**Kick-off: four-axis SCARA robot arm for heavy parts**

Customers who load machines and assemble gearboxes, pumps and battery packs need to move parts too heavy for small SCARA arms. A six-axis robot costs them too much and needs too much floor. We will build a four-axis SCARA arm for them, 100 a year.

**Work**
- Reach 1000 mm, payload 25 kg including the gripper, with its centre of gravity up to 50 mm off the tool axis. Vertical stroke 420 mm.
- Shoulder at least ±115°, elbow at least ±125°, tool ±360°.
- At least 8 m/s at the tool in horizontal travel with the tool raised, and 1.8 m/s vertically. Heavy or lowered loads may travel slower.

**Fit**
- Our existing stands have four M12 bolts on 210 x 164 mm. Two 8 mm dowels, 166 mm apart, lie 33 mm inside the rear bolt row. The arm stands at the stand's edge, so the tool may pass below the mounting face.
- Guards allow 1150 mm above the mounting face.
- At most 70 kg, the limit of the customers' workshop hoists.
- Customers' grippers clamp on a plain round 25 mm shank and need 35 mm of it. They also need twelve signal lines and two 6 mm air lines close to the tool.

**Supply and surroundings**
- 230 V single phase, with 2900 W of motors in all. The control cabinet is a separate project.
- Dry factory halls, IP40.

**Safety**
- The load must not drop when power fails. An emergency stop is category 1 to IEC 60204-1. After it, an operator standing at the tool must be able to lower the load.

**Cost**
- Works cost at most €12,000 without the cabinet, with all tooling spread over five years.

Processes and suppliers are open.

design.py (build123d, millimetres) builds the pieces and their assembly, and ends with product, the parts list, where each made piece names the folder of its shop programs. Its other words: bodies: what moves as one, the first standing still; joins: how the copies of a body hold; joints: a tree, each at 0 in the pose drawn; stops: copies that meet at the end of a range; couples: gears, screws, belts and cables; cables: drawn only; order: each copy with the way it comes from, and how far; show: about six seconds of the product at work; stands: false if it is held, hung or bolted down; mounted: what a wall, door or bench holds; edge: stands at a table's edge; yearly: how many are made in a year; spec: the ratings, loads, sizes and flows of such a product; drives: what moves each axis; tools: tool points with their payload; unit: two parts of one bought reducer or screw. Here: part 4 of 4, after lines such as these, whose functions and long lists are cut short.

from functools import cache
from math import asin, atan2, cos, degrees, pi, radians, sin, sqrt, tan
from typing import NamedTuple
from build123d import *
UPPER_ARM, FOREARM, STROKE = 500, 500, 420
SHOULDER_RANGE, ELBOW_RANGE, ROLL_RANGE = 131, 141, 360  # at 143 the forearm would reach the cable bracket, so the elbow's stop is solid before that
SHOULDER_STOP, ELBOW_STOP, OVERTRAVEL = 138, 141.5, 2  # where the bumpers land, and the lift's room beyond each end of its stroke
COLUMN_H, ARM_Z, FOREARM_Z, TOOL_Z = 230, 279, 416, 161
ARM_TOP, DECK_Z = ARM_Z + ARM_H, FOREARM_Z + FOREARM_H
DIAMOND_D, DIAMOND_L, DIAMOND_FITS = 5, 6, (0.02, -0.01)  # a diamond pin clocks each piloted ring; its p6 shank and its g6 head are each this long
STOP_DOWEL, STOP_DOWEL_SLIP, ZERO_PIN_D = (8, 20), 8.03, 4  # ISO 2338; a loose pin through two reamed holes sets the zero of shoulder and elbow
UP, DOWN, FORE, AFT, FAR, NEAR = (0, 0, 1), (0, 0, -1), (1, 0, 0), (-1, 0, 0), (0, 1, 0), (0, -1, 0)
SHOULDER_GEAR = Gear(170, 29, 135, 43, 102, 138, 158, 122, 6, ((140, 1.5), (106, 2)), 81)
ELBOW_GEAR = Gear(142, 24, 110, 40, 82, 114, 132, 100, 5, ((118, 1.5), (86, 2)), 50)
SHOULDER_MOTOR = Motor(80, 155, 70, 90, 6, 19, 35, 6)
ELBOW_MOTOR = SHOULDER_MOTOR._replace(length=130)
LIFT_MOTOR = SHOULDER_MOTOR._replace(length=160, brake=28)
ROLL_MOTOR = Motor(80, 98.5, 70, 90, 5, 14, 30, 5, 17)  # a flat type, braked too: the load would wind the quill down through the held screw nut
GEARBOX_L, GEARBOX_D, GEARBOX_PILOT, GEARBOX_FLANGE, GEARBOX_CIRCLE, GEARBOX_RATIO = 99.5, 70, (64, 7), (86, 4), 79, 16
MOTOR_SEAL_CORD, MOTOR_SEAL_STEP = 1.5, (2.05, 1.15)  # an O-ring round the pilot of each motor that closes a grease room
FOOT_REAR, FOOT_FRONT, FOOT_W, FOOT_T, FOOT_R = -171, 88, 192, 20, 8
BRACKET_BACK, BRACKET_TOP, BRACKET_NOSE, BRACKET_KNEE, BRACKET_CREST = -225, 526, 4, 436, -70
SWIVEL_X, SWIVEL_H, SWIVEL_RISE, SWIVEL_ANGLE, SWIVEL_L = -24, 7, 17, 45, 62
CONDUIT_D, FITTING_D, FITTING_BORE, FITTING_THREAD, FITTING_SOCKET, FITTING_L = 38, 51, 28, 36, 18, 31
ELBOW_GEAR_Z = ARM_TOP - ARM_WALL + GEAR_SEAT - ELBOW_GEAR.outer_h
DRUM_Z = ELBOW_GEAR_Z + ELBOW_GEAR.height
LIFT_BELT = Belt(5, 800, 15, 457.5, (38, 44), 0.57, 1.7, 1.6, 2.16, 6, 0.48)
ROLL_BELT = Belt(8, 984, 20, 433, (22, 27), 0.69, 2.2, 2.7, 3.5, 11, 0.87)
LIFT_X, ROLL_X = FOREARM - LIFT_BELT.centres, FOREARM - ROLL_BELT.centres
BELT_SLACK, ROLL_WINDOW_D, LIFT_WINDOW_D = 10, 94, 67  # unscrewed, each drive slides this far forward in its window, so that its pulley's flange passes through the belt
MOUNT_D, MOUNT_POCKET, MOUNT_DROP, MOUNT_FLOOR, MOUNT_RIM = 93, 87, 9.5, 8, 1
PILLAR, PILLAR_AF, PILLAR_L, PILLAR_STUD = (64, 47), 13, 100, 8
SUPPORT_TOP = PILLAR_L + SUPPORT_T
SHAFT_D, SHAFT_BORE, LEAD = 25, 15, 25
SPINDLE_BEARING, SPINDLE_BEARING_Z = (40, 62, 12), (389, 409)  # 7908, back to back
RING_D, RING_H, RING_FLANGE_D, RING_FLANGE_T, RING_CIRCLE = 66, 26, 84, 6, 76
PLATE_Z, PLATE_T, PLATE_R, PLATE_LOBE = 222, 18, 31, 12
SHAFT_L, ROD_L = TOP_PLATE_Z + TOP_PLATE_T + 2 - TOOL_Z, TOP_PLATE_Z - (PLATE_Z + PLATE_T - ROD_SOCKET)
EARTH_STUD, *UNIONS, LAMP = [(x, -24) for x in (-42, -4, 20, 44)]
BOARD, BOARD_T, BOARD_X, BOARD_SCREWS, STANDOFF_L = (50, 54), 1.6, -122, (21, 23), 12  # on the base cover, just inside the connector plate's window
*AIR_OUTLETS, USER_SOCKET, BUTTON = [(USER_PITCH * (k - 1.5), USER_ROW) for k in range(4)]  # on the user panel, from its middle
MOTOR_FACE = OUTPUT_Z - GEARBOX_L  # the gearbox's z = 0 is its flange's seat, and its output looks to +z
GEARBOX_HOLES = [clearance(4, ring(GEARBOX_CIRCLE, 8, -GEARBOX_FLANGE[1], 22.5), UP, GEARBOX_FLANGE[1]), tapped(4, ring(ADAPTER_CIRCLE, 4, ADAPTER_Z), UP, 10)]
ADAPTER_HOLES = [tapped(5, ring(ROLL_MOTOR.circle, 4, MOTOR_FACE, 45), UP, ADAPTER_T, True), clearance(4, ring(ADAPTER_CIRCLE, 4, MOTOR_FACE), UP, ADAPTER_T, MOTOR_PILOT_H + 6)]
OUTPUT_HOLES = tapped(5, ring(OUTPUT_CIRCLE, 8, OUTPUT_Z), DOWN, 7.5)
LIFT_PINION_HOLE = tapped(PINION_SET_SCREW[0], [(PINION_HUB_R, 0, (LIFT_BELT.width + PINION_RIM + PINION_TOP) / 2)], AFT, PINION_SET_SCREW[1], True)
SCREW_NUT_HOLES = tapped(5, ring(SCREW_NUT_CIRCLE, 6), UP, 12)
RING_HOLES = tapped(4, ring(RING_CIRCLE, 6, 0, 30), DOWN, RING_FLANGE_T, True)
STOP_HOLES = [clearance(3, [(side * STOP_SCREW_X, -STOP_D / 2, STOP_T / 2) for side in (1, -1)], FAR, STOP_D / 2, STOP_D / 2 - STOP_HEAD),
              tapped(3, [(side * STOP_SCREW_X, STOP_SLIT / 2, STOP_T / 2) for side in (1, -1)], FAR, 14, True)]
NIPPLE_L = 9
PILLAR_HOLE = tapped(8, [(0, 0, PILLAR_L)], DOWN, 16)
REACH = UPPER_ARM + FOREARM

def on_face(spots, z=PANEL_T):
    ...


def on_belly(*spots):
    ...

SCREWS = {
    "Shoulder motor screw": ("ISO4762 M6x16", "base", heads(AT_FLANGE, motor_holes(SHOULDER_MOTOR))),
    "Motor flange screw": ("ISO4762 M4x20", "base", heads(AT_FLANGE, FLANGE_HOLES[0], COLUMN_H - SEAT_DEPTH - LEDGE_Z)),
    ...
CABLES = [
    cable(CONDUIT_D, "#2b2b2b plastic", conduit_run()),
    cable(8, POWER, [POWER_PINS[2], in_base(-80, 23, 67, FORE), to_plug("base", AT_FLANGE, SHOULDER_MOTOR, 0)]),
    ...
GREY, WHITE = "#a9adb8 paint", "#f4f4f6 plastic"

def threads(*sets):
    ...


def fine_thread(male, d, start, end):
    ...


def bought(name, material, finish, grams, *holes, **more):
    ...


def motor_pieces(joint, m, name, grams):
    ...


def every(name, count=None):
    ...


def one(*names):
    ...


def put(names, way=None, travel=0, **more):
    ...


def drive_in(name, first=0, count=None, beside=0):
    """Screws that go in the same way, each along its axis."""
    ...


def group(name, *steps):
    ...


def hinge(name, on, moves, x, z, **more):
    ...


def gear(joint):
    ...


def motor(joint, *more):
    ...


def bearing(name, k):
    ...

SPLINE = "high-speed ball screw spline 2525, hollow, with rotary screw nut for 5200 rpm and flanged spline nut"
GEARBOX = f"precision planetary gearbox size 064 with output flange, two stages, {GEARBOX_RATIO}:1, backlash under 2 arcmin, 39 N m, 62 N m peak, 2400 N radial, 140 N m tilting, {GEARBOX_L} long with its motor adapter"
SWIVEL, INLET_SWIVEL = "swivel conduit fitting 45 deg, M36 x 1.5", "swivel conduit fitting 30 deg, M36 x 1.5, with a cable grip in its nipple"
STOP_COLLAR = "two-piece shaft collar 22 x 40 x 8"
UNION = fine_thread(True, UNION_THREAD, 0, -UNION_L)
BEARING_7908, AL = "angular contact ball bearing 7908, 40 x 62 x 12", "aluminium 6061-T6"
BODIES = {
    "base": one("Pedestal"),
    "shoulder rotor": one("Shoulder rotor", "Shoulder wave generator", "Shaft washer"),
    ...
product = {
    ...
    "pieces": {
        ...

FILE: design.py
        **motor_pieces("Elbow", ELBOW_MOTOR, "AC servo motor 750 W 230 V, 2.39 N m, 3000 rpm", (1580, 700, 120)),
        **motor_pieces("Lift", LIFT_MOTOR, "AC servo motor 750 W 230 V, 2.39 N m, 3000 rpm, with 24 V holding brake 2.4 N m, 3 N m at most", (1620, 750, 120, 600)),
        **motor_pieces("Roll", ROLL_MOTOR, "flat-type AC servo motor 400 W 230 V, 1.27 N m, 3000 rpm, 80 mm frame, with 24 V holding brake 1.5 N m", (950, 400, 120, 430)),
        "Gearbox": bought(GEARBOX, "steel", "steel", 1250, GEARBOX_HOLES[1]),
        "Gearbox adapter": bought(GEARBOX, "aluminium", "aluminium", 150, ADAPTER_HOLES[0]),
        "Gearbox output": bought(GEARBOX, "steel", "steel", 530, OUTPUT_HOLES),
        "Gearbox input": bought(GEARBOX, "steel", "steel", 270),
        "Quill": bought(SPLINE, "steel", "stainless steel", 1950),
        "Spline nut": bought(SPLINE, "steel", "stainless steel", 520),
        "Screw nut": bought(SPLINE, "steel", "steel", 560, SCREW_NUT_HOLES),
        "Screw nut ring": bought(SPLINE, "steel", "steel", 420, RING_HOLES),
        "Stroke buffer": bought("urethane damper ring for a 25 mm shaft, 38 x 10, 90 Shore A", "TPU", "black rubber", 8),
        "Stop collar": bought(STOP_COLLAR, "steel", "blackened steel", 25, STOP_HOLES[1]),
        "Stop collar cap": bought(STOP_COLLAR, "steel", "blackened steel", 23),
        "Lift motor pulley": bought("timing pulley HTD 5M, 38 teeth, flanged, bore 19 with keyway", "aluminium", "aluminium", 125, LIFT_PINION_HOLE),
        "Roll motor pulley": bought("timing pulley HTD 8M, 22 teeth, flanged, for a gearbox flange ISO 9409-1 with 31.5 bolt circle", "steel", "steel", 320),
        "Lift belt": bought(f"toothed belt HTD {LIFT_BELT.length}-5M-{LIFT_BELT.width}, 5 mm pitch", "rubber", "black rubber", 45),
        "Roll belt": bought(f"high-power toothed belt with carbon cords HTD {ROLL_BELT.length}-8M-{ROLL_BELT.width}, 8 mm pitch", "rubber", "black rubber", 105),
        "Spindle bearing inner ring": bought(BEARING_7908, "steel", "steel", 45),
        "Spindle bearing outer ring": bought(BEARING_7908, "steel", "steel", 65),
        "Tie bearing inner ring": {"bought": "BEARING 6805"},
        "Tie bearing outer ring": {"bought": "BEARING 6805"},
        "Rod bushing": bought("linear ball bushing KH1630, 16 x 24 x 30", "steel", "steel", 28),
        "Spindle key": bought("parallel key DIN 6885 A 6 x 6 x 16", "steel", "steel", 4),
        "Circlip": bought("circlip DIN 471 25 x 1.2", "spring steel", "blackened steel", 2, flexible=True),
        **{name: {"bought": f"ORING {d}x{cord}"} for name, (d, cord) in zip(("Flange seal", "Hub seal", "Cap seal", "Drum seal"), SHOULDER_GEAR.seals + ELBOW_GEAR.seals)},
        "Motor seal": {"bought": f"ORING {SHOULDER_MOTOR.pilot}x{MOTOR_SEAL_CORD}"},
        "Gear dowel": bought(f"diamond locating pin {DIAMOND_D} g6 x {DIAMOND_L}, with press-in shank {DIAMOND_D} p6 x {DIAMOND_L}, hardened", "steel", "steel", 1.5),
        "Stop dowel": {"bought": "ISO2338 {}x{}".format(*STOP_DOWEL)},
        "Shim ring": bought("shim ring 25 x 29 x 1", "steel", "steel", 1.3),
        "Pin plug": bought(f"press-in plug for a {ZERO_PIN_D} mm hole", "PA6", "black plastic", 0.2),
        "Bore plug": bought(f"press-in plug for a {SHAFT_BORE} mm hole", "PA6", "black plastic", 2),
        "Grease plug": bought("screw plug M36 x 1.5 with bonded seal", "aluminium", "aluminium", 42, threads=fine_thread(True, FITTING_THREAD, 0, -NIPPLE_L)),
        "Bumper": bought("urethane bumper 25 x 12, counterbored, with steel insert", "TPU", "#8b909c rubber", 8),
        "Swivel nipple": bought(SWIVEL, "aluminium", GREY, 25, threads=fine_thread(True, FITTING_THREAD, 0, -NIPPLE_L)),
        "Swivel elbow": bought(SWIVEL, "PA6", "#222222 plastic", 70),
        "Hood nipple": bought(INLET_SWIVEL, "aluminium", "aluminium", 25, threads=fine_thread(True, FITTING_THREAD, 0, -NIPPLE_L)),
        "Hood fitting": bought(INLET_SWIVEL, "PA6", "#222222 plastic", 60),
        "Support pillar": bought("hexagon spacer bolt M8 x 100, 13 across flats", "steel", "zinc steel", 112, threads=threads(PILLAR_HOLE) + fine_thread(True, PILLAR_HOLE.d, 0, -PILLAR_STUD)),
        "Tie saddle": bought("screw-mount cable tie saddle 16 x 11, for M3", "PA6", "black plastic", 0.7),
        **{name: bought("cable tie 4.8 x 1.3", "PA6", "black plastic", 1, flexible=True) for name in ("Cable tie", "Line tie")},
        "Power socket": bought("keyed circular flange socket MIL-DTL-26482 24-19, 19 poles of size 12, 600 V 23 A", "aluminium", "nickel", 95),
        "Signal socket": bought("keyed circular flange socket MIL-DTL-26482 20-41, 41 poles of size 20, 7.5 A", "aluminium", "nickel", 60),
        "User socket": bought("screw-in keyed socket M12 x 1, 12 poles, 30 V 1.5 A", "brass", "nickel", 12, threads=UNION),
        "Brake release button": bought("screw-in momentary push button M12 x 1 with guard ring, 24 V 2 A", "brass", "nickel", 18, threads=UNION),
        "Brake lamp": bought("screw-in bipolar LED lamp M12 x 1, 24 V 10 mA", "brass", "orange plastic", 10, threads=UNION),
        **{name: bought("push-in bulkhead union M12 x 1 for 6 mm tube", "brass", "nickel", 16, threads=UNION) for name in ("Air inlet", "Air outlet")},
        "Lock washer": bought("serrated lock washer DIN 6798 A 5.3", "spring steel", "zinc steel", 0.3),
        "Earth lug": bought("crimped ring terminal M5 for 1.5 mm2", "copper", "nickel", 1.5),
        "Earth stud": {"bought": "STUD M5x10"},
        "Earth nut": {"bought": "ISO4032 M5"},
        "Standoff": {"bought": f"STANDOFF M3x{STANDOFF_L}"},
        "Tension washer": {"bought": "ISO7089 M5"},
        **{name: {"bought": standard, "finish": "stainless steel" if "cap" in name or "rod" in name else "steel"} for name, (standard, _, _) in SCREWS.items()},
    },
    "bodies": {body: names + [copy for name, s in SCREWS.items() if s[1] == body for copy in every(name)] for body, names in BODIES.items()},
    "joins": [
        ["Earth stud-1", "Connector plate-1", "press"],
        *[[name, "Base cover-1", "press"] for name in every("Standoff", 4)],
        *[[name, piece, "press"] for name, piece in zip(every("Gear dowel", 6), one("Pedestal", "Shoulder hub", "Shoulder hub", "Upper arm", "Elbow drum", "Elbow drum"))],
        *[[name, one("Pedestal", "Shoulder block", "Elbow post", "Elbow block")[k // 2], "press"] for k, name in enumerate(every("Stop dowel", 8))],
        *[[name, "Nut housing-1", "press"] for name in every("Rod bushing", 2)],
        *[[name, "Quill collar-1", "press"] for name in every("Spindle bearing outer ring", 2)],
        *[[name, "Spindle-1", "press"] for name in every("Spindle bearing inner ring", 2)],
        *[[name, plate, "press"] for name, plate in zip(every("Tie bearing outer ring", 3), one("Tie plate", "Tie plate", "Upper tie plate"))],
        *[[name, "Quill-1", "press"] for name in ("Bellows-1", "Bore plug-1", *every("Stroke buffer", 2))],
        *[[name, link, "press"] for name, link in zip(every("Pin plug", 2), one("Upper arm", "Forearm"))],
        *[[name, "Quill-1", "clamp"] for name in ("Clamp collar-1", *every("Stop collar", 2))],
        *[[name, "Quill-1", "snap"] for name in every("Circlip", 2)],
    ],
    "joints": [
        hinge("shoulder", "base", "upper arm", 0, COLUMN_H + SHOULDER_GEAR.outer_h / 2, range=[-SHOULDER_RANGE, SHOULDER_RANGE]),
        hinge("elbow", "upper arm", "forearm", UPPER_ARM, ELBOW_GEAR_Z + ELBOW_GEAR.outer_h / 2, range=[-ELBOW_RANGE, ELBOW_RANGE]),
        {"name": "lift", "type": "slide", "on": "forearm", "moves": "carriage", "at": [REACH, 0, DECK_Z], "axis": list(UP), "range": [-STROKE - OVERTRAVEL, OVERTRAVEL]},
        hinge("roll", "carriage", "quill", REACH, PLATE_Z + PLATE_T / 2, range=[-ROLL_RANGE, ROLL_RANGE]),
        hinge("shoulder rotor", "base", "shoulder rotor", 0, COLUMN_H - 30),
        hinge("elbow rotor", "forearm", "elbow rotor", UPPER_ARM, DRUM_Z + 30),
        hinge("screw nut", "forearm", "screw nut", REACH, DECK_Z + RING_H / 2),
        hinge("lift rotor", "forearm", "lift rotor", UPPER_ARM + LIFT_X, DECK_Z + 20),
        hinge("spindle", "forearm", "spindle", REACH, SPINDLE_BEARING_Z[1]),
        hinge("gearbox output", "forearm", "gearbox output", UPPER_ARM + ROLL_X, DECK_Z),
        hinge("roll rotor", "forearm", "roll rotor", UPPER_ARM + ROLL_X, DECK_Z - MOUNT_DROP - MOTOR_FACE),
        hinge("conduit swivel", "base", "swivel", SWIVEL_X, BRACKET_TOP + SWIVEL_H / 2),
        hinge("hood swivel", "forearm", "hood swivel", UPPER_ARM, DECK_Z + SUPPORT_TOP + SWIVEL_H / 2),
    ],
    # The controller keeps shoulder and elbow short of their bumpers, and the lift's working stroke short of both buffers.
    "stops": [{"joint": "lift", "at": OVERTRAVEL, "between": one("Stroke buffer", "Spline nut")}, {"joint": "lift", "at": -STROKE - OVERTRAVEL, "between": ["Stroke buffer-2", "Screw nut-1"]}],
    "couples": [
        {"follows": "shoulder rotor", "drive": "shoulder", "ratio": SHOULDER_GEAR.ratio, "between": one("Shoulder wave generator", "Shoulder circular spline"), "unit": True},
        {"follows": "elbow rotor", "drive": "elbow", "ratio": ELBOW_GEAR.ratio, "between": one("Elbow wave generator", "Elbow flexspline"), "unit": True},
        {"follows": "screw nut", "drive": "lift", "ratio": -360 / LEAD, "between": one("Screw nut", "Quill"), "unit": True},  # the controller also turns this nut with the roll, to keep the height
        {"follows": "lift rotor", "drive": "screw nut", "between": one("Lift motor pulley", "Lift pulley"), "belt": "Lift belt-1"},
        {"follows": "spindle", "drive": "roll", "ratio": 1, "between": one("Spline nut", "Quill"), "unit": True},
        {"follows": "gearbox output", "drive": "spindle", "between": one("Roll motor pulley", "Roll pulley"), "belt": "Roll belt-1"},
        {"follows": "roll rotor", "drive": "gearbox output", "ratio": GEARBOX_RATIO, "between": one("Gearbox input", "Gearbox output"), "unit": True},
        {"follows": "conduit swivel", "drive": "shoulder", "ratio": 1, "cable": True},  # the swivel is free: the conduit drags it round after the arm, and its arch takes up 28 mm
        {"follows": "hood swivel", "drive": "elbow", "ratio": -1, "cable": True},  # free too: the conduit holds it while the forearm turns beneath
    ],
    # Rated: the motor's torque times the ratio, less losses. Peak: three times that, or the drive's limit for gear and belt.
    # The roll is geared 16 x 27 / 22 = 19.6 : 1, so the gearbox's play is 1.6 arcmin at the tool; the belt pulls on its bearings with 1500 N and 80 N m.
    # The crossed rollers allow 849 N m at the shoulder and 580 N m at the elbow. From the load, its offset, the pose and all speeds together, the controller plans each move to stay under 800 and 550 N m:
    #   with 25 kg at full reach, 50 mm off the quill, the lift has 9 m/s2 while the arm stands (786 N m) and 6 m/s2 while the shoulder swings at full speed (791 N m); pressing is limited to 250 N.
    #   An emergency stop ramps down within these limits. If the power fails, the lift's brake alone stops the load, at 7 to 10 m/s2.
    #   Each lowering is planned so that this leaves the shoulder under 830 N m: with 25 kg at full reach, the arm swings at no more than a third of full speed.
    # Toward each end of shoulder and elbow the controller lowers the speed so far that, if a drive fails, its shorted windings (rated torque) slow the full load to 50 deg/s before the bumper lands.
    #   The drives watch these speeds in a safety-rated channel of their own, and cut and short the motors if one is exceeded.
    #   That leaves 19 J at the shoulder and 4 J at the elbow, which the bumpers take with about 8 and 5 kN; posts and blocks hold 30 kN.
    "drives": [
        {"joint": "shoulder", "by": one("Shoulder motor", "Shoulder rotor"), "rated": 205, "peak": 615, "speed": 295},
        {"joint": "elbow", "by": one("Elbow motor", "Elbow rotor"), "rated": 95, "peak": 280, "speed": 490},
        {"joint": "lift", "by": one("Lift motor", "Lift rotor"), "rated": 620, "peak": 1500, "speed": 2020, "brake": True, "with": "roll"},
        {"joint": "roll", "by": one("Roll motor", "Roll rotor"), "rated": 23, "peak": 45, "speed": 1400, "brake": True},
    ],
    "tools": [{"on": "Quill-1", "at": [REACH, 0, TOOL_Z], "payload_kg": 25}],
    # Rails, from the cabinet, whose two-channel stop circuit (category 1) lets the four drives ramp down, then cuts them, opens the brake output and shorts the windings, the lift's only once it stands:
    #   4 x 3-phase 230 V from the servo drives, by the power socket (23 A a pole), in 4-core cables with earth:
    #       shoulder 6 A (18 A peak) in 1.5 mm2; elbow and lift 4.8 A (14 A peak) and roll 2.8 A (8 A peak) in 1 mm2
    #   5 V 0.2 A and the serial line of each encoder, by the signal socket, in shielded pairs
    #   the brake output, 24 V 0.8 A, by the signal socket to the interface board, then by the brake cable to the lift motor and on to the roll motor;
    #       the board clamps the coils at -33 V, so that the brakes shut fast, and the lamp shows that they are open
    #   24 V 0.8 A that no stop cuts, by the signal socket and the board's fuse to the release button beside the quill, and back to both brakes;
    #       against the shorted windings the full load then sinks at about 40 mm/s
    #   3.6 V from the board's lithium cell to the signal socket's battery pins, which feed the four encoder cables
    #   twelve lines of 24 V 1 A for the tool, from the signal socket by the user cable to the user socket
    #   protective earth from the power socket to its own stud on the connector plate, and by each power cable to its motor's frame
    # The harness is tied in the bracket and gripped in the hood's nipple, and twists in the metre between.
    "cables": CABLES,
    "order": [
        put("Pedestal"), put(["Gear dowel-1", *every("Stop dowel", 2)], UP, 30),
        group("shoulder motor", put("Motor flange"), put("Motor seal", DOWN, 10), put(motor("Shoulder"), DOWN, 60), drive_in("Shoulder motor screw", beside=SHOULDER_MOTOR.length)),
        put("@shoulder motor", UP, 200), drive_in("Motor flange screw"),  # through the open sole, with a bit on a 250 extension
        put("Flange seal", UP, 50), put(gear("Shoulder"), UP, 60), drive_in("Shoulder gear screw"), put("Shaft washer", UP, 40), drive_in("Shoulder shaft screw, thread lock"),
        put("Hub seal", UP, 20), put("Shoulder hub", UP, 40), put(["Grease plug-2", *every("Gear dowel", 3)[1:]], UP, 20), put("Shoulder post", UP, 80), drive_in("Post screw"), drive_in("Post bridge screw"),
        group("shoulder block", put("Shoulder block"), put(every("Stop dowel", 4)[2:], UP, 15), put(["Bumper-1"], NEAR, 20), put(["Bumper-2"], FAR, 20), drive_in("Shoulder bumper screw", 0, 1), drive_in("Shoulder bumper screw", 1)),
        group("elbow post", put("Elbow post"), put(every("Stop dowel", 6)[4:], DOWN, 15)),
        group("elbow drum", put("Elbow drum"), put(["Gear dowel-5"], DOWN, 20), put(["Gear dowel-6"], UP, 20)),
        group("upper arm", put("Upper arm"), put(["Gear dowel-4"], DOWN, 100), put(gear("Elbow"), DOWN, 120), put("Cap seal", DOWN, 80), put("Grease cap", DOWN, 80), drive_in("Elbow gear screw"),
              put("Drum seal", UP, 20), put("@elbow drum", UP, 30), drive_in("Drum screw"), put("@elbow post", UP, 50), drive_in("Elbow post screw"),
              put("@shoulder block", DOWN, 20), drive_in("Shoulder block screw")),
        put("@upper arm", UP, 80), drive_in("Arm screw"), put("Shoulder lid", UP, 20), drive_in("Lid screw"),
        group("elbow block", put("Elbow block"), put(every("Stop dowel", 8)[6:], UP, 15), put(["Bumper-3"], NEAR, 20), put(["Bumper-4"], FAR, 20), drive_in("Elbow bumper screw", 0, 1), drive_in("Elbow bumper screw", 1)),
        group("forearm", put("Forearm"), put("@elbow block", DOWN, 20), drive_in("Elbow block screw"), put(every("Support pillar", 2), UP, 20)),
        put("@forearm", UP, 60), drive_in("Forearm screw"),
        put(["Motor seal-2"], UP, 110), put(motor("Elbow"), UP, 200), drive_in("Elbow motor screw", beside=ELBOW_MOTOR.length), put(["Shaft washer-2"], DOWN, 90), drive_in("Elbow shaft screw, thread lock"),
        put("Grease plug", DOWN, 70), put("Elbow lid", DOWN, 20), drive_in("Elbow lid screw"),
        # Both ball nuts are fitted on their transfer sleeves, which the quill later pushes out
        group("spindle", put("Spindle"), put(bearing("Spindle", 1), UP, 80), put("Bearing spacer", UP, 70), put("Quill collar", UP, 110), put(bearing("Spindle", 2), UP, 60), put("Spindle key", FORE, 20)),
        put("@spindle", DOWN, 60), drive_in("Collar screw"), put("Roll pulley", UP, 80), put("Lock ring", UP, 50), drive_in("Lock ring screw, thread lock"),
        put("Spline nut", DOWN, 30), drive_in("Spline nut screw, thread lock"),
        group("roll drive", put("Roll motor mount"), put(one("Gearbox", "Gearbox output", "Gearbox input"), UP, 70), drive_in("Gearbox screw"), put("Roll motor pulley", DOWN, 20), drive_in("Roll pulley screw, thread lock"),
              put("Gearbox adapter", UP, 20), drive_in("Adapter screw"), put(motor("Roll", "brake"), UP, 45), drive_in("Roll motor screw", beside=ROLL_MOTOR.length)),
        # Each belt goes in first, slack, through the open nose. Its drive is lowered into the loop at the front of its window, while the strands are held up through the hatch, and is then slid aft.
        # The jack screws set the roll belt to 750 N a strand; the lift motor is pulled aft with 250 N. Both are checked by pitch through the hatch.
        put("Roll belt", in_place="threaded"), put("@roll drive", path=[[BELT_SLACK, 0, 0], [0, 0, 170]]), put(every("Tension washer", 4), UP, 20),
        put("Jack bar", path=[[BELT_SLACK, 0, 0], [0, 0, 170]]), drive_in("Jack bar screw"), drive_in("Jack screw, thread lock"), drive_in("Tension screw", 0, 4),
        group("lift nut", put("Nut housing"), put(every("Rod bushing", 2), UP, 40), put(one("Screw nut ring", "Screw nut"), DOWN, 60), drive_in("Nut ring screw"), put("Lift pulley", DOWN, 20), drive_in("Lift pulley screw, thread lock")),
        group("lift drive", put("Lift motor plate"), put(motor("Lift", "brake"), UP, 45), drive_in("Lift motor screw", beside=LIFT_MOTOR.length), put("Lift motor pulley", DOWN, 45), drive_in("Lift set screw, thread lock")),
        put("Lift belt", in_place="threaded"), put("@lift nut", UP, 45), drive_in("Housing screw"),
        put("@lift drive", path=[[BELT_SLACK, 0, 0], [0, 0, 45]]), put(every("Tension washer", 8)[4:], UP, 20), drive_in("Tension screw", 4),
        put("Quill", DOWN, SHAFT_L - 130), put("Stroke buffer", DOWN, 160), put("Stop collar", FAR, 30), put("Stop collar cap", NEAR, 30), drive_in("Stop screw, thread lock", 0, 2),
        put(["Stroke buffer-2"], UP, 40), put(["Stop collar-2"], FAR, 30), put(["Stop collar cap-2"], NEAR, 30), drive_in("Stop screw, thread lock", 2),
        put("Bellows", DOWN, 160), put("Circlip", DOWN, 90),
        group("tie plate", put("Tie plate"), put(bearing("Tie", 1), UP, 25), put(bearing("Tie", 2), UP, 20)),
        put("@tie plate", DOWN, 90), put(every("Guide rod", 2), UP, 300), drive_in("Lower rod screw, thread lock"),
        group("upper tie plate", put("Upper tie plate"), put(bearing("Tie", 3), DOWN, 20)),
        put("Shim ring", UP, 20), put("@upper tie plate", UP, 30), drive_in("Upper rod screw, thread lock"), put(["Circlip-2"], UP, 20), put("Bore plug", UP, 30),
        group("lower collar", put("Clamp collar"), put("Spacer ring", UP, 10), drive_in("Spacer screw, thread lock")),
        put("@lower collar", DOWN, 70), drive_in("Clamp screw, thread lock"),
        put("Cable bracket", AFT, 40), drive_in("Bracket screw"), put(one("Swivel nipple", "Swivel elbow"), UP, 25),
        put("Tie saddle", AFT, 50), drive_in("Saddle screw"), put("Cable tie", in_place="tied"),

        group("base cover", put("Base cover"), put(every("Standoff", 4), DOWN, 20), put("Interface board", UP, 20), drive_in("Board screw")),
        put("@base cover", DOWN, 40), drive_in("Base cover screw"),
        group("connector plate", put("Connector plate"), put("Earth stud", AFT, 20), put(one("Power socket", "Signal socket"), AFT, 25), drive_in("Socket screw"),
              put(["Brake lamp-1", *every("Air inlet", 2)], AFT, 25), put("Lock washer", FORE, 20), put("Earth lug", FORE, 20), put("Earth nut", FORE, 20)),
        put("@connector plate", AFT, 40), drive_in("Panel screw"), drive_in("Earth screw"),
        put("Conduit support", UP, 90), drive_in("Support screw"), put(one("Hood nipple", "Hood fitting"), UP, 25), put("Line tie", in_place="tied"),
        group("user panel", put("User panel"), put([*every("Air outlet", 2), *one("User socket", "Brake release button")], DOWN, 25)),
        put("@user panel", DOWN, 25), drive_in("User panel screw"),
        put("Bracket cover", (-1, 0, 1), 30), drive_in("Bracket cover screw", 0, 4), drive_in("Bracket cover screw", 4),
        put("Hood", path=[[-4, 0, 8], [-3.5, 0, 3], [0, 0, 190]]), drive_in("Hood screw"), put("Tower", UP, 520), drive_in("Tower screw"), drive_in("Tab screw"),
        put(every("Pin plug", 2), path=[[0, 0, 10], [-30, 0, 0]]),  # from inside, through the links' open rear ends, once the zero is set
        put(["Arm cap-1", "Forearm cap-1"], AFT, 10), put(["Arm cap-2", "Forearm cap-2"], FORE, 10),
        drive_in("Arm cap screw", 0, 4), drive_in("Arm cap screw", 4), drive_in("Forearm cap screw", 0, 4), drive_in("Forearm cap screw", 4),
    ],
    "show": [
        {"move": {"shoulder": -60, "elbow": 85, "roll": -90}, "seconds": 1.2}, {"move": {"lift": -300}, "seconds": 0.6}, {"move": {"lift": 0}, "seconds": 0.6},
        {"move": {"shoulder": 45, "elbow": -95, "roll": 270}, "seconds": 1.6}, {"move": {"lift": -STROKE}, "seconds": 0.7}, {"move": {"lift": 0}, "seconds": 0.7},
        {"move": {"shoulder": 0, "elbow": 0, "roll": 0}, "seconds": 1},
    ],
    "stands": False,
    "mounted": ["Pedestal-1"],
    "edge": [1, 0, FOOT_FRONT + 12],
    "spec": {"grams": 55000, "volts": 230, "watts": 2900, "ip": 40,
             "flows": [{"of": "air", "bar": 6, "in": list(on_face(UNIONS)[k].position), "out": list(outlet.position), "bore": 4} for k, outlet in enumerate(on_belly(*AIR_OUTLETS))]},
}
